**Control transformer for machine cabinets: product brief**

**Who and why**
- Panel builders feed 24 V AC contactor coils, relays and lamps from whatever supply the site has.
- They want one stock item for every market, screwed to the cabinet's mounting plate.

**Electrical**
- Supplies: 208, 230, 380, 400, 415, 440, 460, 480, 500, 525 and 550 V, 50/60 Hz, selected by the installer's wire links.
- Output: 24 V within 5% at 100 VA (4.17 A), continuous and warm.
- Contactor pull-in: 250 VA at power factor 0.5, staying above 20.4 V.
- IEC 61558-2-2. Supply to 24 V: 4 kV test, at least 10 mm creepage between windings.

**Environment**
- Open unit in a closed cabinet, 40 °C air, no fan. Winding rise at most 80 K.
- A 12 mm test finger must touch nothing live.

**Size and mass**
- At most 95 wide, 115 deep and 105 mm high, 2.2 kg.

**Fits and connections**
- Four M4 screws on 64 x 64 mm, driven from above.
- Wires 0.5 to 4 mm², with or without ferrules; 0.8 x 4 mm screwdriver, 0.5 Nm, 80 N push.
- A clamped 4 mm² wire holds a 60 N pull.
- Clamp screws must not drop into the cabinet.
- Every supply and output connection carries a replaceable marker.
- Exposed metal is earthed through one 6.3 x 0.8 mm push-on connector.

**Business**
- 20,000 a year; factory cost at most €24.
- We are a transformer winding shop with press and moulding work. Our winding spindles turn open formers only and cannot wind through a closed ring.
- Tool money covers one version of any repeated item, with no left and right hands.

The designer's answer:

**1. What the brief loads**

- The output is 100 / 24 = 4.17 A. The primary carries most at the low supplies: with about 16 W of loss, 116 / 208 = 0.56 A.
- A clamp screw at 0.5 Nm pulls about T / (0.2 d) = 0.5 / (0.2 x 0.003) = 830 N. That force should not pass through plastic.

**2. A core that fits between 95 mm and the coil**

A ring core would be light, but our spindles cannot wind it. I take E and I sheets, so a finished coil drops over the middle leg.

- EI 96 is 96 mm wide and breaks the width limit.
- EI 78 has a 13 mm window. Tube, liner and gaps take 2.0 mm, leaving 11.0 mm for a coil that needs 11.8 mm.
- EI 84 has 14 mm windows and leaves 12.0 mm. I choose it.

The stack is 43 mm of 0.5 mm M400-50A sheet. With 2.68 turns per volt and 96% iron in 28 x 43 mm, flux density is 1 / (4.44 x 50 x 2.68 x 0.001156) = 1.45 T. At 60 Hz it falls to 1.21 T. Running at 1.2 T on 50 Hz would need a 52 mm stack and take the mass to about 2.3 kg.

These proportions are scrapless: the windows of two facing E sheets yield two I sheets. That serves the cost aim, as do welds instead of bolts.

**3. Eleven supplies from two primaries**

One tapped primary would need wire for 0.56 A in its first 230 V. At the same current density that is 0.40 mm wire, 0.44 mm over enamel: eight layers and 3.5 mm, against six layers and 2.0 mm with 0.30 mm wire. The window has 0.2 mm to spare.

So there are two primaries in the same 0.30 mm wire:

- Inner: taps at 0, 22 and 230 V, 616 turns.
- Outer: taps at 0, 55, 230 and 320 V, 858 turns.

They share the current in parallel for 208 and 230 V. In series they give 383, 405, 438, 460, 473, 495, 528 and 550 V. In series the worst mismatch is 415 V on 405 V. Neither winding carries more than about 0.32 A.

The secondary has 79 turns of 1.18 mm wire, with the 24 V tap at turn 71: 26.5 V open at 230 V. Warm, the 14.6 m up to the tap has 0.30 Ω and drops 1.3 V; the primaries cost about 1 V more. That leaves 24.2 V.

The outer winding has no tap for 208 V, so there both run on their 230 V taps, and 71 turns would leave only 26.5 x 208 / 230 - 2.3 = 21.7 V, where 22.8 V is the least. On 208 V the load therefore takes all 79 turns, from a third output terminal: 26.5 x 208 / 230 x 79 / 71 = 26.7 V open. The secondary then drops 1.5 V and the primaries 1.2 V, which leaves 24.0 V.

The last eight turns lie in a part-filled layer, so the coil grows no thicker in the window. The tap is soldered to turn 71 and runs up under them in front of the core. There they swell by 1.3 mm, 0.7 mm past the flange, and touch nothing.

**4. Keeping 550 V away from 24 V**

A 0.4 mm film barrier runs from flange to flange. Fleece tape margins hold each winding back from the flanges:

- Outer primary to secondary: 5.6 + 0.4 + 5.2 = 11.2 mm.
- Inner primary to secondary: 1.6 + 4.4 + 5.2 = 11.2 mm.

Primary leads leave behind the core, inside the barrier; secondary leads leave in front, outside it. No lead pierces the film. The bobbin is PA6-GF30 V0, its tube about 1.1 mm thick at the thinnest.

**5. Ten connections on two sides**

Ten in one row would be 75 mm long and put 24 V beside a supply tap. I put seven behind the core and three in front, at 7.5 mm pitch. The row of seven is 52.4 mm wide, inside the 55 mm flange, so a screwdriver reaches the fixing screws straight down beside it.

Standing the terminals wholly above the core would need 74.5 + 19 + 15 = 108.5 mm of height. They hang outside the core instead, and the top is at 91 mm.

Housings moulded into the bobbin would put deep cores into a tool that already needs slides for the winding space. Separate housings plug into pockets of the bobbin, so one design serves all ten places.

**6. A clamp within 7.5 mm**

A plain screw with a supply wire and a link on either side needs 3 + 2 x 2.6 = 8.2 mm before any walls. A cage puts the wire under the screw's axis:

- The M3 screw stands on a tinned brass bar and lifts a steel cage, which pinches the wire against the bar. The force closes through metal.
- The cage opens 3.5 mm and shuts in seven turns. A supply wire and link in one clamp share a twin ferrule.
- The bar is 3.2 x 1.5 mm, with a 1.5 x 1.5 mm tail: 4.17 / 2.25 = 1.9 A/mm².
- The screw's head rests on a shoulder of the housing, which takes the driver's push. A sprung hook reaches 0.5 mm over the head and keeps it captive. It stands only 0.2 mm above the head, so that screw and cage can't slide up together and narrow an open clamp.
- The screw's slot is 0.93 mm wide, the middle of the 0.86 to 1.00 mm that ISO 1207 gives a nominal 0.8 mm. A slot of just 0.8 mm would leave the blade no clearance.
- A cover closes the front, with a 5.5 x 9.5 mm wire window and a skirt round the solder lug. A marker tag snaps into the sloping shoulder.

**7. Foot and earth**

The foot is 1.5 mm galvanised steel, 84 x 76 mm, its middle raised 3 mm under the core. Its slots are 4.8 x 8 mm. The 0.8 mm stainless earth tab has a 14 mm pad, welded along both edges across the sheets that it covers. The core welds bond the rest.

**8. Making it**

- **E and I stacks:** stamped and interlocked in a progressive die. The interlocks aren't in the model yet. Shallow grooves at the joint take the welds.
- **Foot, earth tab:** stamped. The foot keeps one thickness and round bends.
- **Bobbin:** injection moulded with slides for the winding space; pockets open along the pull.
- **Windings, margins, films:** wound on one spindle, which asks for rounded tube corners and plain rings and sleeves.
- **Housings, covers, tags:** injection moulded, 200,000 of each a year, which pays for multi-cavity tools. Housings and covers are drafted and cored.
- **Cages:** blanked, folded on a multi-slide, tapped, case-hardened and plated.
- **Screws:** cold headed, thread rolled, tempered and plated.
- **Bars:** stamped, bent and tinned.
- **Liners, label:** die-cut polyester film.
- **Bought:** enamelled wire, sleeving, film, tape, solder and varnish.

**9. Assembly**

1. Thread a cage on each bar and press the bar into its housing from below. Drive in the screw and snap in the tag.
2. Wind inner primary, section wrap, outer primary, barrier, secondary and outer wrap, each winding with its margins. Solder the 24 V tap to turn 71 before the last eight turns cover it.
3. Weld the foot to the E stack and the earth tab to the I stack.
4. Stick the liners under the bobbin and lower the coil onto the middle leg.
5. Press on the I stack and weld the two outside seams only, so the welds form no shorted turn.
6. Plug in the terminals, solder the leads and snap on the covers.
7. Mask the clamps and earth blade, impregnate, bake, test and label.

**10. Check against the brief**

| Target | Verdict |
|---|---|
| Supplies | Met: all eleven have a connection; 208 V has its own output terminal |
| 24 V within 5% | To be tested; estimated 23.8 to 24.8 V, with 24.0 V at 208 V |
| Pull-in above 20.4 V | To be tested; resistance takes 10.4 x 0.55 x 0.5 = 2.9 V from 26.2 V, or 10.4 x 0.65 x 0.5 = 3.4 V from 26.7 V at 208 V, before leakage |
| 10 mm creepage | Met: 11.2 mm |
| 4 kV, IEC 61558-2-2 | To be tested |
| 80 K rise | To be tested; estimated 60 K |
| 12 mm finger | Openings are under 7 mm wide; to be confirmed with the finger |
| 95 x 115 x 105 mm | Met: 84.8 x 100.6 x 91 mm |
| 2.2 kg | Met: 2.00 kg |
| M4 on 64 x 64 mm | Met: slots 64 x 63 mm apart, 8 mm long |
| Wire range | Opening met: 3.5 mm, shutting fully; strength on 0.5 mm² not shown, as the cage's floor is still open (below) |
| 0.8 x 4 mm screwdriver, 0.5 Nm, 80 N push | Slot met: 0.93 mm wide for the 0.8 mm blade. Its 4 mm width pushes the hook 0.2 mm aside twice a turn; hook wear, torque and push to be tested |
| 60 N pull | To be tested; friction gives about 2 x 0.2 x 830 = 330 N |
| Captive screws | Missed if forced: the hook holds the screw over the clamp's full travel, but driven past open it comes out |
| Markers | Met: ten, removable |
| Earth | Blade met: 6.3 x 0.8 mm; bond resistance to be tested |
| €24 | Not costed: parts and labour must be priced before release; scrapless sheets, welds, one primary wire and one terminal design serve it |

Weak spots that stay open:

- The coil has 0.2 mm to the liner, so winding tension must be controlled.
- Copper runs at up to 4.5 A/mm², which is high for still air. If the rise passes 80 K, the stack must grow so that fewer turns of thicker wire fit.
- At 415 V and no load the output reaches 27.1 V. The buyer has yet to say whether relays and lamps may see that.
- Unused taps are live, so the label must warn of it.
- A thin wire in the middle of a cage stresses its floor to 830 x 3.7 / 8 / 0.64 = 600 MPa if the walls hold its ends rigid, and to 1200 MPa if they don't. DC01 yields at 280 MPa at most before hardening. Either the hardening must be shown to carry this or the strip must be thicker; then the clamp needs testing at 0.5 mm².
- On any other supply the output terminal for 208 V gives 11% too much, 29.5 V open at 230 V. The rating label is still blank in the model; its print must name the terminal for each supply.

Still to be worked out, and not in the model below; it holds up the release: a screw that stays captive when it is driven past open. It has to run out of the cage's 1.85 mm of thread before its head can force the hook. A hook 2.2 mm above the head would allow that, but screw and cage could then slide up together and leave 3.5 - 2.2 = 1.3 mm for the wire. A plain point on the screw would let the hook stay low, but costs thread when the clamp holds a thick wire, so it needs a trial.

design.py (build123d, millimetres) builds the pieces and their assembly, and ends with product, the parts list, where each made piece names the folder of its shop programs. Its other words: bodies: what moves as one, the first standing still; joins: how the copies of a body hold; joints: a tree, each at 0 in the pose drawn; holds_by: the pair that keeps a setting, or hand, or load; stops: copies that meet at the end of a range; couples: gears, screws, belts and cables; order: each copy with the way it comes from, and how far; show: about six seconds of the product at work; stands: false if it is held, hung or bolted down; mounted: what a wall, door or bench holds; in_place: wound, tied or threaded where it sits; yearly: how many are made in a year; spec: the ratings, loads, sizes and flows of such a product; tools: tool points with their payload; harnesses: wires and cables with their ends, holds and runs, cut to length.

FILE: design.py
"""Open-frame control transformer, 100 VA, 208-550 V to 24 V."""
from math import cos, radians, sin, tan

from build123d import *


DRAFT = 0.6
PLAY = 0.1

# Foot plate
FOOT_T, FOOT_W, FOOT_D, FOOT_R = 1.5, 84, 76, 0.8
SADDLE_W, SADDLE_D, SADDLE_RISE = 73, 41, 3
STEP_ANGLE, STEP_R = 55, 1.2
EAR_Y = 25.5
VENT_X, VENT_W, VENT_L = 17, 11, 9
FIX_X, FIX_Y, FIX_W, FIX_L = 64, 63, 4.8, 8  # the slots take M4 screws on 64 x 64
STEP_FLAT = (SADDLE_RISE - (2 * STEP_R + FOOT_T) * (1 - cos(radians(STEP_ANGLE)))) / sin(radians(STEP_ANGLE))

# Core: scrapless EI 84, IEC 60740-1
CORE_W, STACK, SHEET = 84, 43, 0.5
LEG, TONGUE, WINDOW_H = CORE_W / 6, CORE_W / 3, CORE_W / 2
CORE_HOLE, CORE_R, SEAM_R, SEAM_DEPTH = 4.6, 3, 5, 0.4
CORE_Z = FOOT_T + SADDLE_RISE
WINDOW_Z = CORE_Z + LEG
JOINT_Z = WINDOW_Z + WINDOW_H
LINER_T, LINER_L, LINER_H, LINER_R = 0.2, 60, 41.8, 0.5
LINER_FOLD = 5
BOBBIN_Z = WINDOW_Z + LINER_T
LABEL_W, LABEL_D, LABEL_T, LABEL_R = 79, 40, 0.1, 1.5
BLADE_W, BLADE_T, BLADE_L, BLADE_LEAD, BLADE_BEVEL = 6.3, 0.8, 8, 1, 10  # push-on tab, IEC 61210
DETENT_D, DETENT_FROM_TIP = 1.7, 4.5
PAD_W, PAD_L, TAB_NECK = 8, 14, 2

# Bobbin, z from its underside
BORE_W, BORE_D = TONGUE + 0.3, STACK + 0.3  # EI 84 bobbin bore, at its waist
TUBE_W, TUBE_D, TUBE_R = 31.4, 46.2, 1.2
BOBBIN_H, FLANGE_W, FLANGE_D, FLANGE_T = 41.5, 55, 71, 1.8
POLES, PITCH = 7, 7.5
PRIMARY_X = [(i - POLES // 2) * PITCH for i in range(POLES)]
SECONDARY_X = [-PITCH, 0, PITCH]
WALL_Y, WALL_TOP = 23.3, 59.3
RAIL_W, RAIL_D, RAIL_H, RAIL_TOP = 54.2, 5, 10.4, 57.3
POCKET_W, POCKET_D = 6.2, 3.5
RIB_T, RIB_D, LEAD_SLOT = 1.2, 2.7, 2.8

# Windings. The installer links the two primaries in series for 380 to 550 V
# (208 or 230 V of the inner, 175, 230, 265 or 320 V of the outer), or joins their 0 and 230 V taps for 208 and 230 V.
TURNS_PER_VOLT = 2.68  # 1.45 T at 50 Hz; the secondary's tap at turn 71 gives 26.5 V open and 24.2 V warm at 100 VA; all 79 turns serve 208 V
INNER_TAPS, OUTER_TAPS = [0, 22, 230], [0, 55, 230, 320]
PRIMARY_WIRE, SECONDARY_WIRE, SECONDARY_TURNS = 0.3, 1.18, 79  # 0.33 and 1.25 over grade 1 enamel
PRIMARY_AMPS, SECONDARY_AMPS = 0.32, 4.17

# Coil: radial builds in the core's windows, belly included
BULGE = 1.1  # turns lie tight at the corners, where each build is 4% less, and belly out between them
LEAD_ROOM = 0.8  # more build behind the core, where the primaries' taped leads cross their layers
SECTION_T, BARRIER_T, WRAP_T = 0.1, 0.4, 0.15
OVER_INNER = 2.1  # six layers of 103 turns
OVER_SECTION = OVER_INNER + SECTION_T
OVER_OUTER = OVER_SECTION + 3.9  # eleven layers of 78 turns
OVER_BARRIER = OVER_OUTER + BARRIER_T
OVER_SECONDARY = OVER_BARRIER + 3.9  # three layers of 21 turns; where a fourth lies over them the coil is 1.25 fuller
INNER_MARGIN, OUTER_MARGIN, SECONDARY_MARGIN = 1.6, 5.6, 5.2  # 11 mm of creepage from either primary to the secondary
PRIMARY_NOTCH, SECONDARY_NOTCH = 0.8, 1.3
COIL_H = BOBBIN_H - 2 * FLANGE_T
COIL_Z = BOBBIN_Z + FLANGE_T
BAND_TURNS, TURN_PITCH, FURROW = 16, 1.25, 0.08  # the secondary's last, part-filled layer
BAND_TOP = COIL_H - SECONDARY_MARGIN
BAND_Z = BAND_TOP - BAND_TURNS * TURN_PITCH
COIL_SIDE = Plane.XZ.shift_origin((TUBE_W / 2 + OVER_SECONDARY, 0, 0))

# Leads in the order of their terminals: x, and the build of the sleeve that lies against their layer
INNER_LEADS = [(PRIMARY_X[1] - 0.5, 0.6), (PRIMARY_X[1] + 0.7, 0.65), (PRIMARY_X[2], 1.65)]  # layers 1, 1, 6
OUTER_LEADS = [(PRIMARY_X[3], 2.65), (PRIMARY_X[4], 2.8), (PRIMARY_X[5] - 0.7, 4.9), (PRIMARY_X[5] + 0.4, 5.6)]  # layers 1, 2, 8, 11
SECONDARY_LEADS = [(SECONDARY_X[0], 7.5), (SECONDARY_X[1], 10.6), (SECONDARY_X[2], 10.6)]  # layers 1, 4, 4

# Terminal: y outward from its back, z from its seat on the carrier
TERM_W, TERM_D, TERM_H = 7.4, 27, 15
LEG_Y, LEG_Z = 5.2, -12
SEAM_BACK, SEAM_FRONT, SEAM_LOW, SEAM_HIGH = 11, 23.5, -2.4, 7.5
LAP, LAP_W = 0.8, 6.55  # the housing laps inside the cover, for creepage from pole to pole
SKIRT_HEEL, SKIRT_TIP = -13.4, -19
ENTRY_W, ENTRY_H, ENTRY_Z = 5.5, 9.5, -0.7  # passes the collar of a 4 mm2 ferrule, DIN 46228-4
WELL_W, PRY_W, PRY_D, PIP_D = 5, 4.4, 1.4, 2
TAG_W, TAG_L, TAG_T, TAG_Y, TAG_Z, TAG_TILT = 7, 6.8, 1, 21.2, 11.3, 45
CLIP_W, CLIP_D, CLIP_L, CLIP_LEG = 3, 2.6, 3.2, 0.8
CLAMP_Y, CLAMP_TRAVEL = 15, 3.5  # takes 0.5 to 4 mm2 (gauges A4 and B4, IEC 60947-1), tightened to 0.5 Nm
CAGE_T, CAGE_R, CAGE_L, CAGE_MOUTH, APRON_W, APRON_H = 0.8, 0.4, 6, 3.7, 2.8, 3.6
LEAF_X, LEAF_GAP, SHAFT_W = 1.8, 0.25, 5.75
BAR_W, BAR_T, BAR_R, BAR_Y = 3.2, 1.5, 1.5, 7.7
RAMP_Y, RAMP_L, RAMP_ANGLE = 18.9, 3.5, 40
WING_W, WING_H, WING_Z, WING_BARB, TAIL_W = 5, 4.5, -4.3, 0.2, 1.5
LUG_Y, LUG_Z, LUG_W, LUG_R, LUG_SLOT = 15.5, -10, 4.6, 0.6, 1.4
FORK_W, FORK_T, FORK_Z, PRONG_W = 4.4, 2, -4.6, 0.8
TENON_W, TENON_Y, TENON_Z = 5.4, 22, 5
BARB = 0.55  # of the housing's foot, the cover's fork and the tag's clip
GRIP = 0.1  # interference of the housing on the carrier
SCREW_D, SCREW_PITCH, SCREW_L = 3, 0.5, 7
HEAD_D, HEAD_H, SLOT_W, SLOT_H = 4.6, 1.8, 0.93, 0.9  # slot 0.86 to 1.00, ISO 1207, for a blade 0.8 x 4, ISO 2380
HOOK_W, HOOK_Y, HOOK_ROOT, HOOK_SLIT = 1.8, 11, 6, 1  # keeps the screw captive, and springs aside if it is forced past open
HOOK_CATCH, HOOK_R, HOOK_LAND, HOOK_LEAD = 0.5, 0.8, 0.5, 30
THREAD_L = SCREW_L - 1.5 * SCREW_PITCH
CAGE_W, CAGE_Z = CAGE_MOUTH + 2 * CAGE_T, ENTRY_Z - CAGE_T
BAR_Z = ENTRY_Z + CLAMP_TRAVEL
CAGE_ROOF = CAGE_T + CLAMP_TRAVEL + BAR_T
CAGE_H = CAGE_ROOF + 2 * CAGE_T + LEAF_GAP
APRON_Y = CAGE_L / 2 + CAGE_R + CAGE_T
HEAD_Z = BAR_Z + BAR_T + SCREW_L
HOOK_TIP, HOOK_Z = CLAMP_Y - HEAD_D / 2 + HOOK_CATCH, HEAD_Z + HEAD_H + 2 * PLAY
SHAFT_Z, SHAFT_TOP = SEAM_LOW - LAP - PLAY, CAGE_Z + CAGE_H + CLAMP_TRAVEL + 0.5
THROAT_Y, THROAT_TOP = CLAMP_Y + CAGE_L / 2 + 0.3, SEAM_HIGH - 1.2
TAG_SEAT = Location((0, TAG_Y, TAG_Z))

FROM_Y = (Align.CENTER, Align.MIN)


def round_at(sketch, radius, *corners):
    fillet([sketch.vertices().sort_by_distance((*corner, 0))[0] for corner in corners], radius)


def foot_section():
    half = radians(STEP_ANGLE / 2)
    knee = SADDLE_D / 2 + (STEP_R + FOOT_T) * tan(half)
    ankle = knee + SADDLE_RISE / tan(radians(STEP_ANGLE))
    under = FOOT_T * tan(half)
    with BuildSketch(mode=Mode.PRIVATE) as section:
        Polygon((0, SADDLE_RISE), (knee - under, SADDLE_RISE), (ankle - under, 0), (FOOT_W, 0),
                (FOOT_W, FOOT_T), (ankle, FOOT_T), (knee, CORE_Z), (0, CORE_Z), align=None)
        round_at(section, STEP_R, (knee - under, SADDLE_RISE), (ankle, FOOT_T))
        round_at(section, STEP_R + FOOT_T, (knee, CORE_Z), (ankle - under, 0))
        mirror(about=Plane.YZ)
    return section.sketch


def make_foot_plate():
    with BuildPart() as foot:
        with BuildSketch(Plane.YZ):
            add(foot_section())
        extrude(amount=FOOT_W / 2, both=True)
        with BuildSketch() as plan:
            Rectangle(FOOT_W, FOOT_D)
            with GridLocations(FOOT_W, 0, 2, 1):
                Rectangle(FOOT_W - SADDLE_W, 2 * EAR_Y, mode=Mode.SUBTRACT)
            with GridLocations(2 * VENT_X, 2 * EAR_Y - VENT_L, 2, 2):
                Rectangle(VENT_W, VENT_L, mode=Mode.SUBTRACT)
            fillet(plan.vertices(), FOOT_R)
            with GridLocations(FIX_X, FIX_Y, 2, 2):
                SlotOverall(FIX_L, FIX_W, rotation=90, mode=Mode.SUBTRACT)
        extrude(amount=CORE_Z, mode=Mode.INTERSECT)
    return foot.part


def make_e_stack():
    with BuildPart() as stack:
        with BuildSketch(Plane.XZ) as sheet:
            Rectangle(CORE_W, LEG + WINDOW_H, align=FROM_Y)
            fillet(sheet.vertices().group_by(Axis.Y)[0], CORE_R)
            with Locations((0, LEG)), GridLocations(TONGUE + LEG, 0, 2, 1):
                Rectangle(LEG, WINDOW_H, align=FROM_Y, mode=Mode.SUBTRACT)
            with Locations((0, LEG / 2)), GridLocations(CORE_W - LEG, 0, 2, 1):
                Circle(CORE_HOLE / 2, mode=Mode.SUBTRACT)
            with Locations((0, LEG + WINDOW_H)), GridLocations(CORE_W + 2 * (SEAM_R - SEAM_DEPTH), 0, 2, 1):
                Circle(SEAM_R, mode=Mode.SUBTRACT)  # weld grooves
        extrude(amount=STACK / 2, both=True)
    return stack.part


def make_i_stack():
    with BuildPart() as stack:
        with BuildSketch(Plane.XZ):
            Rectangle(CORE_W, LEG, align=FROM_Y)
            with Locations((0, LEG / 2)), GridLocations(CORE_W - LEG, 0, 2, 1):
                Circle(CORE_HOLE / 2, mode=Mode.SUBTRACT)
            with GridLocations(CORE_W + 2 * (SEAM_R - SEAM_DEPTH), 0, 2, 1):
                Circle(SEAM_R, mode=Mode.SUBTRACT)  # weld grooves
        extrude(amount=STACK / 2, both=True)
    return stack.part


def make_earth_tab():
    tip = TAB_NECK + BLADE_L
    with BuildPart() as tab:
        with BuildSketch() as plan:
            with Locations((0, -PAD_L)):
                RectangleRounded(PAD_W, PAD_L + TAB_NECK, BLADE_T / 2, align=FROM_Y)
            Rectangle(BLADE_W, tip, align=FROM_Y)
            chamfer(plan.vertices().group_by(Axis.Y)[-1], BLADE_LEAD)
            with Locations((0, tip - DETENT_FROM_TIP)):
                Circle(DETENT_D / 2, mode=Mode.SUBTRACT)
        extrude(amount=BLADE_T)
        with BuildSketch(Plane.YZ):  # bevels of the tip
            bevel = BLADE_LEAD * tan(radians(BLADE_BEVEL))
            Polygon((tip - BLADE_LEAD, 0), (tip, 0), (tip, bevel), align=None)
            Polygon((tip - BLADE_LEAD, BLADE_T), (tip, BLADE_T - bevel), (tip, BLADE_T), align=None)
        extrude(amount=BLADE_W, both=True, mode=Mode.SUBTRACT)
    return tab.part


def make_bobbin():
    rail_z = RAIL_TOP - RAIL_H
    mouth = BORE_D + (2 * WALL_TOP - BOBBIN_H) * tan(radians(DRAFT))
    rib_l, rib_h = FLANGE_D / 2 - WALL_Y - 1.5, rail_z - BOBBIN_H
    with BuildPart() as rib:
        with BuildSketch(Plane.YZ) as side:
            Polygon((0, 0), (rib_l, 0), (RIB_D, RIB_T), (RIB_D, rib_h), (0, rib_h), align=None)
            round_at(side, 1.5, (RIB_D, RIB_T))
        extrude(amount=RIB_T, both=True)
        with BuildSketch():
            Trapezoid(RIB_T, rib_l, 90 - DRAFT, align=FROM_Y)
        extrude(amount=rib_h, mode=Mode.INTERSECT)
    with BuildPart() as bobbin:
        with BuildSketch(Plane.XZ.offset(-WALL_Y)) as wall:  # guard wall between terminals and core
            with Locations((0, BOBBIN_H)):
                Trapezoid(FLANGE_W - 0.2, WALL_TOP - BOBBIN_H, 90 - DRAFT, align=FROM_Y)
            fillet(wall.vertices().group_by(Axis.Y)[-1], 2)
        extrude(amount=WALL_Y - BORE_D / 2)
        with BuildSketch(Plane((0, WALL_Y - 1, rail_z))) as rail:  # terminal carrier
            Rectangle(RAIL_W, RAIL_D + 1, align=FROM_Y)
            fillet(rail.vertices().group_by(Axis.Y)[-1], 2)
        extrude(amount=RAIL_H, taper=DRAFT)
        with Locations((0, WALL_Y, BOBBIN_H)), GridLocations(PITCH, 0, POLES - 1, 1):
            add(rib.part)
        with BuildSketch(Plane((0, WALL_Y, BOBBIN_H))):  # end posts
            with GridLocations(RAIL_W - RIB_T, 0, 2, 1):
                Rectangle(RIB_T, RIB_D, align=FROM_Y)
        extrude(amount=rib_h)
        with BuildSketch(Plane((0, WALL_Y, RAIL_TOP))):  # pockets for the terminals' feet
            with GridLocations(PITCH, 0, POLES, 1):
                Rectangle(POCKET_W, POCKET_D, align=FROM_Y)
        extrude(amount=-RAIL_H, taper=DRAFT, mode=Mode.SUBTRACT)
        mirror(about=Plane.XZ)
        with BuildSketch(Plane.XY.offset(BOBBIN_H)):  # upper flange, slotted into fingers for the leads
            RectangleRounded(FLANGE_W, FLANGE_D, 5)
            with PolarLocations(0, 2), Locations((0, WALL_Y)), GridLocations(PITCH, 0, POLES - 2, 1):
                Trapezoid(LEAD_SLOT, FLANGE_D / 2 - WALL_Y, 90 + DRAFT, align=FROM_Y, mode=Mode.SUBTRACT)
            fillet([v for v in vertices() if abs(v.Y) > FLANGE_D / 2 - PLAY and abs(v.X) < 2.5 * PITCH], 1.5)
        extrude(amount=-FLANGE_T)
        with BuildSketch():  # lower flange
            RectangleRounded(FLANGE_W, FLANGE_D, 3)
        extrude(amount=FLANGE_T)
        with BuildSketch(Plane.XZ), Locations((0, BOBBIN_H / 2)):  # winding space, drafted for the slides
            Rectangle(CORE_W, COIL_H)
        extrude(amount=FLANGE_D / 2, both=True, taper=-DRAFT, mode=Mode.SUBTRACT)
        fillet([e for e in bobbin.edges().filter_by_position(Axis.Z, FLANGE_T - 0.5, FLANGE_T) if abs(e.center().Y) > 1], 0.6)
        with BuildSketch():  # tube
            Trapezoid(TUBE_W, TUBE_D / 2, 90 - DRAFT, align=FROM_Y)
            mirror(about=Plane.XZ)
            coil_outline(0, Mode.INTERSECT)
        extrude(amount=BOBBIN_H)
        with BuildSketch(Plane.XY.offset(BOBBIN_H / 2)):  # bore
            Rectangle(BORE_W, BORE_D)
        extrude(amount=BOBBIN_H / 2, both=True, taper=-DRAFT, mode=Mode.SUBTRACT)
        with BuildSketch(Plane.YZ):  # room for the I stack
            with Locations((0, BOBBIN_H)):
                Trapezoid(mouth, WALL_TOP - BOBBIN_H, 90 + DRAFT, align=FROM_Y)
        extrude(amount=FLANGE_W / 2, both=True, mode=Mode.SUBTRACT)
    return bobbin.part


def coil_back(build):
    return TUBE_D / 2 + build + LEAD_ROOM * min(build / OVER_OUTER, 1)


def coil_front(build):
    return -TUBE_D / 2 - build


def coil_outline(build, mode=Mode.ADD):
    back, front = coil_back(build), coil_front(build)
    with Locations((0, (back + front) / 2)):
        RectangleRounded(TUBE_W + 2 * build, back - front, TUBE_R + BULGE * build, mode=mode)


def coil_layer(inside, outside, height):
    with BuildPart(mode=Mode.PRIVATE) as layer:
        with BuildSketch():
            coil_outline(outside)
            coil_outline(inside, Mode.SUBTRACT)
        extrude(amount=height)
    return layer.part


def secondary_lap():
    """One turn round the secondary's full layers."""
    with BuildSketch(mode=Mode.PRIVATE) as lap:
        coil_outline(OVER_SECONDARY)
    return lap.wire()


def margin(tape, leads, face, notch):
    """Margin tape, built up with its winding; the upper one closes round the sleeved leads, and a primary's lower one is drawn alike"""
    with BuildPart() as ring:
        add(tape)
        with BuildSketch(), Locations([(x, face(build)) for x, build in leads]):
            Circle(notch)
        extrude(amount=COIL_H, mode=Mode.SUBTRACT)
    return ring.part


def make_inner_primary():
    return coil_layer(0, OVER_INNER, COIL_H - 2 * INNER_MARGIN)


def make_inner_margin():
    return margin(coil_layer(0, OVER_INNER, INNER_MARGIN), INNER_LEADS, coil_back, PRIMARY_NOTCH)


def make_section_wrap():
    return coil_layer(OVER_INNER, OVER_SECTION, COIL_H)


def make_outer_primary():
    return coil_layer(OVER_SECTION, OVER_OUTER, COIL_H - 2 * OUTER_MARGIN)


def make_outer_margin():
    return margin(coil_layer(OVER_SECTION, OVER_OUTER, OUTER_MARGIN), OUTER_LEADS, coil_back, PRIMARY_NOTCH)


def make_barrier():
    return coil_layer(OVER_OUTER, OVER_BARRIER, COIL_H)


def band_section(over, bottom, top):
    """The secondary's last layer, turn by turn, with a thickness of tape over it."""
    crest = TURN_PITCH + over
    with BuildSketch(mode=Mode.PRIVATE) as section:
        with BuildLine():
            for z in (BAND_Z + turn * TURN_PITCH for turn in range(BAND_TURNS)):
                Polyline((crest - FURROW, z), (crest, z + FURROW), (crest, z + TURN_PITCH - FURROW),
                         (crest - FURROW, z + TURN_PITCH))  # flat crests
            Polyline((crest - FURROW, BAND_TOP), (crest - FURROW, COIL_H), (-1, COIL_H), (-1, 0), (over, 0),
                     (over, BAND_Z - TURN_PITCH), (crest - FURROW, BAND_Z))
        make_face()
        with Locations((0, bottom)):
            Rectangle(2 * crest, top - bottom, align=Align.MIN, mode=Mode.INTERSECT)
    return section.sketch


def make_secondary():
    lap, band = secondary_lap(), band_section(0, SECONDARY_MARGIN, BAND_TOP)
    with BuildPart() as secondary:
        add(coil_layer(OVER_BARRIER, OVER_SECONDARY, COIL_H - 2 * SECONDARY_MARGIN))
        with BuildSketch(COIL_SIDE), Locations((0, -SECONDARY_MARGIN)):  # without the open turn that climbs to it and the swell over the tap
            add(band)
        sweep(path=lap)
    return secondary.part


def make_secondary_margin():
    return coil_layer(OVER_BARRIER, OVER_SECONDARY, SECONDARY_MARGIN)


def make_band_margin():
    with BuildPart() as tape:
        with BuildSketch():
            coil_outline(OVER_SECONDARY)
            offset(amount=TURN_PITCH - FURROW)
            coil_outline(OVER_BARRIER, Mode.SUBTRACT)
        extrude(amount=SECONDARY_MARGIN)
    return margin(tape.part, SECONDARY_LEADS, coil_front, SECONDARY_NOTCH)


def make_outer_wrap():
    lap, outside, inside = secondary_lap(), band_section(WRAP_T, 0, COIL_H), band_section(0, 0, COIL_H)
    with BuildPart() as wrap:
        with BuildSketch(COIL_SIDE):
            add(outside)
            add(inside, mode=Mode.SUBTRACT)
        sweep(path=lap)
    return wrap.part


def make_window_liner():
    with BuildPart() as liner:
        with BuildSketch(Plane.XZ) as section:  # the fold sticks under the bobbin and leads into the window
            Polygon((0, 0), (0, LINER_H), (-LINER_T, LINER_H), (-LINER_T, LINER_T), (-LINER_FOLD, LINER_T), (-LINER_FOLD, 0), align=None)
            round_at(section, LINER_T, (-LINER_T, LINER_T))
            round_at(section, 2 * LINER_T, (0, 0))
        extrude(amount=LINER_L / 2, both=True)
        fillet(edges().filter_by(Axis.X).group_by(Axis.Z)[-1] + edges().filter_by(Axis.Z).group_by(Axis.X)[0], LINER_R)
    return liner.part


def make_rating_label():
    with BuildPart() as label:
        with BuildSketch():
            RectangleRounded(LABEL_W, LABEL_D, LABEL_R)
        extrude(amount=LABEL_T)
    return label.part


def core_pin(width, y0, y1, z0, z1, front_width=None):
    """A drafted pocket that is open at z0 and ends at z1."""
    back, front = width / 2, (front_width or width) / 2
    with BuildPart(mode=Mode.PRIVATE) as pin:
        with BuildSketch(Plane.XY.offset(z0)):
            Polygon((-back, y0), (back, y0), (front, y1), (-front, y1), align=None)
        extrude(amount=z1 - z0, taper=DRAFT)
    return pin.part


def housing_wells():
    """What opens in the top of a terminal housing."""
    with BuildPart(mode=Mode.PRIVATE) as wells:
        with BuildSketch(Plane((0, CLAMP_Y, TERM_H))):  # the screw's head stands on the floor of this bore, which takes the driver's push
            Circle(HEAD_D / 2 + 0.12)
        extrude(amount=HEAD_Z - TERM_H, taper=DRAFT)
        with BuildSketch(Plane((0, CLAMP_Y, HEAD_Z))):
            Circle(SCREW_D / 2 + 0.2)
        extrude(amount=SHAFT_TOP - HEAD_Z, taper=DRAFT)
        add(core_pin(HOOK_W + 2 * HOOK_SLIT, HOOK_Y - HOOK_SLIT, HOOK_TIP + PLAY, TERM_H, HOOK_ROOT))  # room for the hook to spring
        add(core_pin(WELL_W, 1.2, 9.1, TERM_H, BAR_Z + BAR_T))  # lets a test probe reach the bar
        add(core_pin(WELL_W, 1.2, BAR_Y, TERM_H, 1.3))  # coring over the foot
        add(core_pin(WELL_W, LEG_Y + 0.8, BAR_Y + 0.5, TERM_H, FORK_Z - FORK_T - 0.05))  # ledge for the fork
        add(core_pin(CLIP_W + 0.4, TAG_Y - CLIP_D / 2 - 0.2, TAG_Y + CLIP_D / 2 + 0.2, TERM_H, THROAT_TOP - PLAY))  # for the tag
        add(core_pin(PRY_W, SEAM_FRONT + 0.3, SEAM_FRONT + 0.3 + PRY_D, TERM_H, SEAM_HIGH - PLAY))  # slot for prising the tag off
    return wells.part


def hook_window():
    """Carries the cage shaft's back wall on up to the underside of the screw's hook"""
    return core_pin(HOOK_W + 0.5, 2 * CLAMP_Y - THROAT_Y, CLAMP_Y - 1, SHAFT_Z, HOOK_Z)


def housing_mortise():
    """Takes the cover's tenon"""
    with BuildPart(mode=Mode.PRIVATE) as mortise:
        with BuildSketch(Plane.XZ.offset(0.3 - TENON_Y)), Locations((0, TENON_Z - PLAY)):
            Rectangle(TENON_W + 0.2, THROAT_TOP - TENON_Z + PLAY, align=FROM_Y)
        extrude(amount=-TERM_D)
    return mortise.part


def seam_lap(play, bottom):
    back, front, low = SEAM_BACK + LAP + play, THROAT_Y + 2 + play, SEAM_LOW - LAP - play
    with BuildPart(mode=Mode.PRIVATE) as lap:
        with BuildSketch(Plane.YZ):
            Polygon((SEAM_BACK - LAP, bottom), (back, bottom), (back, low), (front, low), (front, 0), (SEAM_BACK - LAP, 0), align=None)
        extrude(amount=(LAP_W + play) / 2, both=True)
    return lap.part


def make_terminal_housing():
    brow, chin = (TAG_Y - 2.5, TAG_Z + 2.5), (TAG_Y + 2.5, TAG_Z - 2.5)
    shoulder = (TERM_D - 0.2, chin[1] - 0.2)
    lean = RAIL_H * tan(radians(DRAFT))
    toe, catch, jaw = POCKET_D - lean, -RAIL_H, RAIL_D - GRIP
    with BuildPart() as rib:
        with BuildSketch(Plane.XZ):
            Polygon((0, 0.5), (0, -7), (0.15, -7), (0.45, -5), (0.5, 0.5), align=None)
        revolve()
    with BuildPart() as hook:  # the screw's head snaps past it; its round nose lets the driver's blade by
        with BuildSketch(Plane((0, HOOK_Y, HOOK_ROOT))) as plan:
            Rectangle(HOOK_W, HOOK_TIP - HOOK_Y + (HOOK_Z - HOOK_ROOT) * tan(radians(DRAFT)), align=FROM_Y)
            fillet(plan.vertices().group_by(Axis.Y)[-1], HOOK_R)
        extrude(amount=TERM_H - HOOK_ROOT, taper=DRAFT)
        split(bisect_by=Plane((0, HOOK_TIP, HOOK_Z + HOOK_LAND)).rotated((HOOK_LEAD - 90, 0, 0)), keep=Keep.BOTTOM)
    with BuildPart() as housing:
        with BuildSketch(Plane.YZ) as side:  # leg and foot pinch the carrier's drafted front wall
            Polygon((0, 0), (jaw - lean, 0), (jaw, catch), (LEG_Y, LEG_Z), (SEAM_BACK, LEG_Z), (SEAM_BACK, SEAM_LOW),
                    (SEAM_FRONT, SEAM_LOW), (SEAM_FRONT, SEAM_HIGH), (shoulder[0], SEAM_HIGH), shoulder, chin, brow,
                    (brow[0], TERM_H), (0, TERM_H), align=None)
            round_at(side, 0.9, shoulder, (brow[0], TERM_H), (SEAM_BACK, SEAM_LOW), (SEAM_FRONT, SEAM_HIGH))
        extrude(amount=TERM_W / 2, both=True, taper=DRAFT)
        add(seam_lap(0, LEG_Z + 0.3))
        with BuildSketch(Plane.YZ):  # foot, whose sloping barb snaps under that wall and draws it home
            Polygon((0, 0.5), (toe - 1.4, catch), (toe - 1.4, catch - 2), (toe - 0.4, catch - 2), (toe + BARB, catch - 0.4),
                    (toe + BARB, catch - PLAY), (toe, catch), (POCKET_D, 0), (POCKET_D, 0.5), align=None)
        extrude(amount=POCKET_W / 2 - 0.22, both=True)
        with Locations((0, POCKET_D - 1, 0)), GridLocations(POCKET_W + 2 * GRIP - 1, 0, 2, 1):  # crush ribs
            add(rib.part)
        with Locations((0, SEAM_BACK + 0.5, TERM_H - 2.2)), GridLocations(TERM_W, 0, 2, 1):  # side recesses
            Box(0.9, 10, 3, align=(Align.CENTER, Align.MIN, Align.MIN), mode=Mode.SUBTRACT)
        with BuildSketch(Plane.XZ.offset(-PLAY)), Locations((0, TERM_H / 2)):  # pip on the back
            SlotOverall(2 * PIP_D, PIP_D, rotation=90)
        extrude(amount=0.25, taper=60)
        add(housing_wells(), mode=Mode.SUBTRACT)
        add(hook.part)
        add([housing_mortise(), hook_window(),
             core_pin(SHAFT_W - PLAY, BAR_Y - 0.2, BAR_Y + BAR_T + 0.2, LEG_Z, WING_Z - 0.2),  # way in for the wings
             core_pin(WING_W + PLAY, BAR_Y - 0.05, BAR_Y + BAR_T + 0.05, FORK_Z, WING_Z + WING_H),  # their seat
             core_pin(FORK_W + 0.25, BAR_Y - 0.2, CLAMP_Y, LEG_Z, WING_Z - 0.2),  # fork passage
             core_pin(CAGE_MOUTH, BAR_Y - 0.2, CLAMP_Y, FORK_Z, BAR_Z + BAR_T + 0.3),  # bar passage
             core_pin(SHAFT_W, 2 * CLAMP_Y - THROAT_Y, THROAT_Y, SHAFT_Z, SHAFT_TOP),  # cage shaft
             core_pin(CLIP_W + 0.4, THROAT_Y - 1, TAG_Y - 1, THROAT_TOP - 1, TAG_Z - CLIP_L + 0.2),  # the tag's catch
             core_pin(CAGE_MOUTH + PLAY, THROAT_Y - 1, TERM_D, SHAFT_Z, THROAT_TOP),  # throat
             core_pin(CAGE_MOUTH, THROAT_Y + 0.4, THROAT_Y + 1.8, SHAFT_Z, TENON_Z - 0.9, SHAFT_W - 0.2),  # its funnel
             core_pin(SHAFT_W - 0.2, THROAT_Y + 1.6, TERM_D, SHAFT_Z, TENON_Z - 0.9)],  # room for a ferrule's collar
            mode=Mode.SUBTRACT)
        with BuildSketch(Plane((0, 2 * CLAMP_Y - THROAT_Y, SHAFT_Z))):  # way in for the cage
            Rectangle(SHAFT_W, CAGE_L, align=FROM_Y)
        extrude(amount=LEG_Z, mode=Mode.SUBTRACT)
    return housing.part


def wire_funnel():
    roof = ENTRY_Z + ENTRY_H / 2 - PLAY
    sections = [(TERM_D, ENTRY_Z, ENTRY_W, ENTRY_H), (SEAM_FRONT + 2, ENTRY_Z, ENTRY_W - 0.03, ENTRY_H - PLAY),
                (CLAMP_Y + APRON_Y + 0.8, (ENTRY_Z + roof) / 2, ENTRY_W - 0.13, roof - ENTRY_Z)]
    with BuildPart(mode=Mode.PRIVATE) as funnel:
        for y, z, width, height in sections:
            with BuildSketch(Plane.XZ.offset(-y)), Locations((0, z)):
                Rectangle(width, height)
        loft(ruled=True)
    return funnel.part


def make_terminal_cover():
    back, front, low, high = SEAM_BACK + PLAY, SEAM_FRONT + PLAY, SEAM_LOW - PLAY, SEAM_HIGH - PLAY
    root, catch, ceiling, sill = CLAMP_Y + 1, BAR_Y + BAR_T, FORK_Z - FORK_T, CLAMP_Y + APRON_Y + 0.3
    outer, inner = FORK_W / 2, FORK_W / 2 - PRONG_W
    with BuildPart() as cover:
        with BuildSketch(Plane.YZ) as side:
            Polygon((back, SKIRT_HEEL), (front, SKIRT_TIP), (TERM_D, SKIRT_TIP), (TERM_D, high), (front, high), (front, low),
                    (back, low), align=None)
            round_at(side, 2, (front, SKIRT_TIP), (TERM_D, SKIRT_TIP))
            round_at(side, 0.9, (back, low), (front, high), (back, SKIRT_HEEL))
        extrude(amount=TERM_W / 2, both=True, taper=DRAFT)
        add(core_pin(TERM_W - 1.5, back - 1, TERM_D - 1.4, SKIRT_TIP, ceiling), mode=Mode.SUBTRACT)  # skirt round the solder lug
        add(seam_lap(PLAY, SKIRT_TIP), mode=Mode.SUBTRACT)
        with BuildSketch(Plane.YZ):  # room for the fork to spring and for the cage's apron
            Polygon((LEG_Y, ceiling), (root, ceiling), (root, FORK_Z), (sill, FORK_Z), (sill, 0), (LEG_Y, 0), align=None)
        extrude(amount=TERM_W / 2 - 0.75, both=True, mode=Mode.SUBTRACT)
        add(core_pin(ENTRY_W - 1, sill, front + LAP + 0.5, FORK_Z, ENTRY_Z, ENTRY_W - 0.2))  # ramp up to the cage's floor
        add(core_pin(CLIP_W, sill + 0.8, sill + 2.3, ceiling, FORK_Z + 1.2), mode=Mode.SUBTRACT)  # coring
        with BuildSketch(Plane.XZ.offset(-TENON_Y)), Locations((0, TENON_Z)):  # tenon that hangs the cover in the housing
            Rectangle(TENON_W, THROAT_TOP - PLAY - TENON_Z, align=FROM_Y)
        extrude(amount=TENON_Y - front - 1)
        add(wire_funnel(), mode=Mode.SUBTRACT)
        with BuildSketch(Plane.XY.offset(FORK_Z)):  # fork that snaps into the housing, clear under the bar's wings
            Polygon((inner - 0.5, root), (inner, catch), (inner + 0.15, LEG_Y + 1.2), (outer - 0.05, LEG_Y + 1.2), (outer, catch - 1.3),
                    (outer + BARB, catch - 0.2), (outer + BARB, catch + PLAY), (outer, catch), (outer, root), align=None)
            mirror(about=Plane.YZ)
        extrude(amount=-FORK_T)
        chamfer(edges().filter_by(Axis.X).group_by(Axis.Y)[0], 0.3)
    return cover.part


def make_marker_tag():
    back, tip = -CLIP_D / 2, -CLIP_L - 1.3
    with BuildPart() as tag:
        with BuildSketch(Plane.YZ):  # a barbed leg that snaps into the housing and a plain one that locates
            Polygon((back, 2), (back, -CLIP_L), (back - BARB, -CLIP_L), (back - BARB, -CLIP_L - 0.2), (back + 0.2, tip),
                    (back + CLIP_LEG, tip), (back + CLIP_LEG, 2), align=None)
            with Locations(((CLIP_D - CLIP_LEG) / 2, 0)):
                Rectangle(CLIP_LEG, 2 * CLIP_L)
            chamfer(vertices().sort_by_distance((-back, -CLIP_L, 0))[0], 0.5)
        extrude(amount=CLIP_W / 2, both=True)
        split(bisect_by=Plane.XY.rotated((-TAG_TILT, 0, 0)).offset(TAG_T / 2), keep=Keep.BOTTOM)
        with BuildSketch(Plane.YZ):
            RectangleRounded(TAG_L, TAG_T, 0.2, rotation=-TAG_TILT, align=FROM_Y)
        extrude(amount=TAG_W / 2, both=True, taper=DRAFT)
    return tag.part


def make_current_bar():
    top, face, barb, a = BAR_Z + BAR_T, BAR_Y + BAR_T, WING_W / 2 + WING_BARB, radians(RAMP_ANGLE)
    tip = (RAMP_Y + RAMP_L * cos(a), BAR_Z + RAMP_L * sin(a))
    outside = [(RAMP_Y, BAR_Z), (BAR_Y, top), (BAR_Y, LUG_Z)]
    inside = [(RAMP_Y - BAR_T * tan(a / 2), top), (face, BAR_Z), (face, LUG_Z + BAR_T)]
    with BuildPart() as bar:
        with BuildSketch(Plane.YZ) as section:
            Polygon(outside[0], tip, (tip[0] - BAR_T * sin(a), tip[1] + BAR_T * cos(a)), inside[0], outside[1], outside[2],
                    (LUG_Y - LUG_SLOT, LUG_Z), (LUG_Y - LUG_SLOT, LUG_Z + BAR_T), inside[2], inside[1], align=None)
            round_at(section, BAR_R, *inside)
            round_at(section, BAR_R + BAR_T, *outside)
        extrude(amount=WING_W, both=True)
        with BuildSketch(Plane.XZ), Locations((0, WING_Z)):  # tongue, barbed wings and tail
            Rectangle(BAR_W, TERM_H, align=FROM_Y)
            Polygon((-barb, 0), (barb, 0), (WING_W / 2, WING_H), (-WING_W / 2, WING_H), align=None)
            Rectangle(TAIL_W, TERM_H)
        extrude(amount=-TERM_D, mode=Mode.INTERSECT)
        with BuildSketch(Plane((0, LUG_Y, LUG_Z))):  # forked solder lug, into which the lead is laid from the front
            RectangleRounded(LUG_W, LUG_W, LUG_R)
            with Locations((0, LUG_W / 2)):
                SlotCenterToCenter(LUG_W, LUG_SLOT, rotation=90, mode=Mode.SUBTRACT)
        extrude(amount=BAR_T)
    return bar.part


def make_clamp_cage():
    """Folded from strip; the screw's thread runs through both leaves of the lapped roof and pins them"""
    outer, inner, lap = CAGE_W / 2, CAGE_MOUTH / 2, CAGE_ROOF + CAGE_T
    outside = [(-outer, lap), (-outer, 0), (outer, 0), (outer, CAGE_H)]
    inside = [(inner, lap), (inner, CAGE_T), (-inner, CAGE_T), (-inner, CAGE_ROOF)]
    with BuildPart() as cage:
        with BuildSketch(Plane.XZ) as section:
            Polygon(*outside, (-outer + CAGE_R, CAGE_H), (-outer + CAGE_R, lap + LEAF_GAP), (inner, lap + LEAF_GAP), *inside[1:],
                    (LEAF_X, CAGE_ROOF), (LEAF_X, lap), align=None)
            round_at(section, CAGE_R, (inner, lap + LEAF_GAP), *inside[1:])
            round_at(section, CAGE_R + CAGE_T, *outside)
        extrude(amount=CAGE_L / 2, both=True)
        with BuildSketch(Plane.YZ) as apron:  # bars the way under the raised cage
            Polygon((0, 0), (APRON_Y - CAGE_T, 0), (APRON_Y - CAGE_T, CAGE_T - APRON_H), (APRON_Y, CAGE_T - APRON_H),
                    (APRON_Y, CAGE_T), (0, CAGE_T), align=None)
            round_at(apron, CAGE_R, (APRON_Y - CAGE_T, 0))
            round_at(apron, CAGE_R + CAGE_T, (APRON_Y, CAGE_T))
        extrude(amount=APRON_W / 2, both=True)
        with Locations((0, 0, CAGE_H)):
            Hole(SCREW_D / 2, CAGE_H - CAGE_ROOF + CAGE_R)
    return cage.part


def make_clamp_screw():
    with BuildPart() as screw:
        with BuildSketch(Plane.XZ) as section:
            Polygon((0, 0), (SCREW_D / 2 - 0.4, 0), (SCREW_D / 2, 0.4), (SCREW_D / 2, SCREW_L), (HEAD_D / 2, SCREW_L),
                    (HEAD_D / 2, SCREW_L + HEAD_H), (0, SCREW_L + HEAD_H), align=None)
            round_at(section, 0.2, (SCREW_D / 2, SCREW_L), (HEAD_D / 2, SCREW_L), (HEAD_D / 2, SCREW_L + HEAD_H))
        revolve()
        with Locations((0, 0, SCREW_L + HEAD_H)):
            Box(HEAD_D, SLOT_W, 2 * SLOT_H, mode=Mode.SUBTRACT)
    return screw.part


# Seven primary terminals behind the core, three secondary ones in front
SEAT_Z = BOBBIN_Z + RAIL_TOP
SEATS = [Location((x, WALL_Y, SEAT_Z)) for x in PRIMARY_X] + [Location((x, -WALL_Y, SEAT_Z), (0, 0, 180)) for x in SECONDARY_X]

if __name__ == "__main__":
    liner, housing, cover, tag = make_window_liner(), make_terminal_housing(), make_terminal_cover(), make_marker_tag()
    bar, cage, screw = make_current_bar(), make_clamp_cage(), make_clamp_screw()
    inner_margin, outer_margin = make_inner_margin(), make_outer_margin()
    assembly = Compound(children=[
        Location((0, 0, 0)) * make_foot_plate(),  # Foot plate-1
        Location((0, 0, CORE_Z)) * make_e_stack(),  # E stack-1
        Location((0, 0, JOINT_Z)) * make_i_stack(),  # I stack-1
        Location((CORE_W / 2, STACK / 2, JOINT_Z + LEG / 2 + 1), (0, 90, 0)) * make_earth_tab(),  # Earth tab-1
        Location((0, 0, JOINT_Z + LEG)) * make_rating_label(),  # Rating label-1
        Location((0, 0, BOBBIN_Z)) * make_bobbin(),  # Bobbin-1
        *[Location((0, 0, COIL_Z + z)) * inner_margin for z in (0, COIL_H - INNER_MARGIN)],  # Inner margin
        Location((0, 0, COIL_Z + INNER_MARGIN)) * make_inner_primary(),  # Inner primary winding-1
        Location((0, 0, COIL_Z)) * make_section_wrap(),  # Section wrap-1
        *[Location((0, 0, COIL_Z + z)) * outer_margin for z in (0, COIL_H - OUTER_MARGIN)],  # Outer margin
        Location((0, 0, COIL_Z + OUTER_MARGIN)) * make_outer_primary(),  # Outer primary winding-1
        Location((0, 0, COIL_Z)) * make_barrier(),  # Barrier-1
        Location((0, 0, COIL_Z)) * make_secondary_margin(),  # Secondary margin-1
        Location((0, 0, COIL_Z + BAND_TOP)) * make_band_margin(),  # Band margin-1
        Location((0, 0, COIL_Z + SECONDARY_MARGIN)) * make_secondary(),  # Secondary winding-1
        Location((0, 0, COIL_Z)) * make_outer_wrap(),  # Outer wrap-1
        *[Rotation(0, 0, turn) * Location((CORE_W / 2 - LEG - PLAY, 0, WINDOW_Z)) * liner for turn in (180, 0)],  # Window liner
        *[seat * housing for seat in SEATS],  # Terminal housing
        *[seat * cover for seat in SEATS],  # Terminal cover
        *[seat * TAG_SEAT * tag for seat in SEATS[:POLES]],  # Marker tag
        *[seat * TAG_SEAT * tag for seat in SEATS[POLES:]],  # Marker tag
        *[seat * bar for seat in SEATS],  # Current bar
        *[seat * Location((0, CLAMP_Y, CAGE_Z)) * cage for seat in SEATS],  # Clamp cage
        *[seat * Location((0, CLAMP_Y, BAR_Z + BAR_T), (0, 0, 90)) * screw for seat in SEATS],  # Clamp screw
    ])

NUMBERS = range(1, len(SEATS) + 1)
UP, DOWN = [0, 0, 1], [0, 0, -1]
SHUT = 360 * CLAMP_TRAVEL / SCREW_PITCH
INNER, OUTER, SECONDARY = "Inner primary winding-1", "Outer primary winding-1", "Secondary winding-1"
WOUND_ON = {"Inner margin-1": "Bobbin-1", "Inner margin-2": "Bobbin-1", INNER: "Bobbin-1", "Section wrap-1": INNER,
            "Outer margin-1": "Section wrap-1", "Outer margin-2": "Section wrap-1", OUTER: "Section wrap-1", "Barrier-1": OUTER,
            "Secondary margin-1": "Barrier-1", "Band margin-1": "Barrier-1", SECONDARY: "Barrier-1", "Outer wrap-1": SECONDARY}
NETS = [f"A{volts}" for volts in INNER_TAPS] + [f"B{volts}" for volts in OUTER_TAPS] + ["S0", "S24", "S208"]  # S208: 24 V from a 208 V supply
LEAD_L = [20, 18.5, 17.5, 20.5, 20.5, 18, 20, 15.5, 14, 14]
LEADS = [(winding, [x, face(build), COIL_Z + COIL_H - depth], wire) for winding, leads, face, depth, wire in (
    (INNER, INNER_LEADS, coil_back, INNER_MARGIN, ("AWG28 PTFE yellow", PRIMARY_AMPS)),
    (OUTER, OUTER_LEADS, coil_back, OUTER_MARGIN, ("AWG28 PTFE yellow", PRIMARY_AMPS)),
    (SECONDARY, SECONDARY_LEADS, coil_front, SECONDARY_MARGIN, ("AWG17 PTFE black", SECONDARY_AMPS))) for x, build in leads]


def outward(n):
    return [0, 1 if n <= POLES else -1, 0]


def terminal_steps(n):
    return [
        {"group": f"clamp {n}", "steps": [
            {"put": [f"Current bar-{n}"]},
            {"put": [f"Clamp cage-{n}"], "path": [[0, 0, CLAMP_TRAVEL - 0.8], [10 * c for c in outward(n)]]}]},
        {"group": f"terminal {n}", "steps": [
            {"put": [f"Terminal housing-{n}"]},
            {"put": [f"@clamp {n}"], "from": DOWN, "travel": 25},
            {"put": [f"Clamp screw-{n}"], "from": UP, "travel": 12},
            {"put": [f"Marker tag-{n}"], "from": UP, "travel": 10}]},
        {"put": [f"@terminal {n}"], "from": UP, "travel": 30}]


def lead(n, winding, start, wire):
    """A winding end, sleeved from its layer on: up through the margin and a slot of the flange, then in a bow into the solder lug of terminal n."""
    lug = (SEATS[n - 1] * Location((0, LUG_Y + 0.3, LUG_Z))).position
    side = outward(n)[1]
    slot = [start[0], start[1] + side * 0.25, BOBBIN_Z + BOBBIN_H]
    return {"name": f"Lead {NETS[n - 1]}", "after": f"@terminal {n}",
            "ends": {"coil": {"on": winding, "by": "lead", "at": start, "out": UP},
                     "lug": {"on": f"Current bar-{n}", "by": "solder", "at": list(lug), "out": [0, -side, -0.8]}},
            "runs": [{"via": ["coil", LEAD_L[n - 1], slot, "lug"], "dressed": True}],
            "wires": [[NETS[n - 1], "coil.1", "lug.1", *wire]]}


product = {
    "name": "Single-phase control transformer, 100 VA",
    "yearly": 20000,
    "pieces": {
        "Foot plate": {"folder": "foot_plate", "material": "galvanised steel DX51D", "finish": "#8f8f66 zinc steel"},  # tinted by the varnish
        "E stack": {"folder": "e_stack", "material": "electrical steel M400-50A", "finish": "#4c4e42 steel"},
        "I stack": {"folder": "i_stack", "material": "electrical steel M400-50A", "finish": "#4c4e42 steel"},
        "Earth tab": {"folder": "earth_tab", "material": "stainless steel 304", "finish": "stainless steel"},
        "Rating label": {"folder": "rating_label", "material": "polyester film", "finish": "#e4df8e plastic"},
        "Bobbin": {"folder": "bobbin", "material": "PA6-GF30 V0", "finish": "#80301f plastic"},
        "Inner primary winding": {"folder": "inner_primary", "material": "copper winding", "finish": "copper"},
        "Outer primary winding": {"folder": "outer_primary", "material": "copper winding", "finish": "copper"},
        "Section wrap": {"folder": "section_wrap", "material": "insulation winding", "finish": "#d9c765 plastic"},
        **{f"{name} margin": {"folder": f"{name.lower()}_margin", "material": "insulation winding", "finish": "#d9c765 plastic"}
           for name in ("Inner", "Outer", "Secondary", "Band")},
        "Barrier": {"folder": "barrier", "material": "insulation winding", "finish": "#d9c765 plastic"},
        "Secondary winding": {"folder": "secondary", "material": "copper winding", "finish": "copper"},
        "Outer wrap": {"folder": "outer_wrap", "material": "insulation winding", "finish": "#b5a040 plastic"},  # translucent tape
        "Window liner": {"folder": "window_liner", "material": "polyester film", "finish": "#d2c062 plastic"},
        "Terminal housing": {"folder": "terminal_housing", "material": "PA6-GF30 V0", "finish": "#dad2a0 plastic"},
        "Terminal cover": {"folder": "terminal_cover", "material": "PA6 V0", "finish": "#dad2a0 plastic"},
        "Marker tag": {"folder": "marker_tag", "material": "PA6 V0", "finish": "#f4eed2 plastic"},
        "Current bar": {"folder": "current_bar", "material": "brass C260", "finish": "tin"},
        "Clamp cage": {"folder": "clamp_cage", "material": "steel DC01", "finish": "zinc steel", "threads": [
            {"male": False, "d": SCREW_D, "pitch": SCREW_PITCH, "from": [0, 0, CAGE_H], "to": [0, 0, CAGE_ROOF]}]},
        "Clamp screw": {"folder": "clamp_screw", "material": "bolt steel 23MnB4", "finish": "zinc steel", "threads": [
            {"male": True, "d": SCREW_D, "pitch": SCREW_PITCH, "from": [0, 0, 0], "to": [0, 0, THREAD_L]}]},
    },
    "bodies": {"frame": [], **{f"{part} {n}": [f"Clamp {part}-{n}"] for n in NUMBERS for part in ("screw", "cage")}},
    "joins": [
        ["Foot plate-1", "E stack-1", "weld"],  # TIG at the saddle's four corners, through the zinc; no beads drawn
        ["I stack-1", "E stack-1", "weld"],  # TIG in the two outside grooves only; the rest of the joint just butts
        ["Earth tab-1", "I stack-1", "weld"],  # TIG along both edges of the pad, across 28 sheets; takes the installer's earth lead
        ["Rating label-1", "I stack-1", "glue"],
        ["Bobbin-1", "E stack-1", "glue"],  # here and in the coil: varnish, baked after assembly
        *[[layer, under, "glue"] for layer, under in WOUND_ON.items()],
        *[[f"Window liner-{n}", "Bobbin-1", "glue"] for n in (1, 2)],  # self-adhesive
        *[[f"Terminal housing-{n}", "Bobbin-1", kind] for n in NUMBERS for kind in ("press", "snap")],
        *[[f"Current bar-{n}", f"Terminal housing-{n}", "press"] for n in NUMBERS],
        *[[f"Clamp screw-{n}", f"Terminal housing-{n}", "snap"] for n in NUMBERS],
        *[[f"Terminal cover-{n}", f"Terminal housing-{n}", "snap"] for n in NUMBERS],
        *[[f"Marker tag-{n}", f"Terminal housing-{n}", "snap"] for n in NUMBERS],
    ],
    "joints": [
        {"name": f"{part} {n}", "type": kind, "on": "frame", "moves": f"{part} {n}", "axis": axis, "range": [0, end],
         "at": list((seat * Location((0, CLAMP_Y, 0))).position), "holds_by": [f"Clamp screw-{n}", f"Clamp cage-{n}"]}
        for n, seat in zip(NUMBERS, SEATS) for part, kind, axis, end in (("screw", "hinge", DOWN, SHUT), ("cage", "slide", UP, CLAMP_TRAVEL))],
    "couples": [{"follows": f"cage {n}", "drive": f"screw {n}", "ratio": SCREW_PITCH / 360,
                 "between": [f"Clamp cage-{n}", f"Clamp screw-{n}"]} for n in NUMBERS],
    "stops": [{"joint": f"cage {n}", "at": at, "between": [f"Clamp cage-{n}", f"Current bar-{n}"]}
              for n in NUMBERS for at in (0, CLAMP_TRAVEL)],
    "order": [
        {"put": ["Foot plate-1"]},
        {"put": ["E stack-1"], "from": UP, "travel": 10},
        {"group": "coil", "steps": [
            {"put": ["Bobbin-1"]},
            *[{"put": [layer], "in_place": "wound"} for layer in WOUND_ON],
            {"put": ["Window liner-1", "Window liner-2"], "from": DOWN, "travel": 45}]},
        {"put": ["@coil"], "from": UP, "travel": 45},
        {"group": "yoke", "steps": [{"put": ["I stack-1"]}, {"put": ["Earth tab-1"], "from": [1, 0, 0], "travel": 10}]},
        {"put": ["@yoke"], "from": UP, "travel": 20},
        *[step for n in NUMBERS for step in terminal_steps(n)],
        *[{"put": [f"Terminal cover-{n}"], "from": outward(n), "travel": 22} for n in NUMBERS],
        {"put": ["Rating label-1"], "from": UP, "travel": 20},
    ],
    "harnesses": [
        lead(n, *ends) for n, ends in zip(NUMBERS, LEADS)],
    "show": [
        {"move": {"screw 8": SHUT, "screw 9": SHUT}, "seconds": 2},
        {"move": {f"screw {n}": SHUT for n in (1, 3, 5, 6)}, "seconds": 2},  # 400 V on 1 and 6, the link from 3 to 5
        {"move": {f"screw {n}": 0 for n in (1, 3, 5, 6, 8, 9)}, "seconds": 2},
    ],
    "stands": False, "mounted": ["Foot plate-1"],  # bolted to a panel
    "spec": {  # volts: the highest supply; amps and ka: the secondary; fuses, links, earth lead and fixing screws are the installer's
        "volts": 550, "amps": SECONDARY_AMPS, "hz": 50, "watts": 100, "ka": 0.07, "watts_lost": 16, "cooling": "AN", "ip": 0,
        "grams": 2000, "size": [85, 101, 91],
        "mates": [["E stack-1", "EI core 84"], ["Bobbin-1", "EI bobbin 84"], ["Foot plate-1", "holes 64"], ["Earth tab-1", "spade 6.3"]],
        "work": [{"drive": "screw 8", "by": "hand", "out": "cage 8", "travel": CLAMP_TRAVEL, "newtons": 1000}],
        "loads": [{"joint": "screw 8", "newton_metres": 0.5}, {"on": "Clamp screw-8", "newtons": 80, "way": DOWN},
                  {"on": "Clamp cage-8", "newtons": 60, "way": outward(8)}],  # torque, screwdriver's push, pull on a 4 mm2 wire
        "swap": {"pull": UP, "grip": "E stack-1", "release": "four M4 screws", "live": False, "tools": True},
    },
}
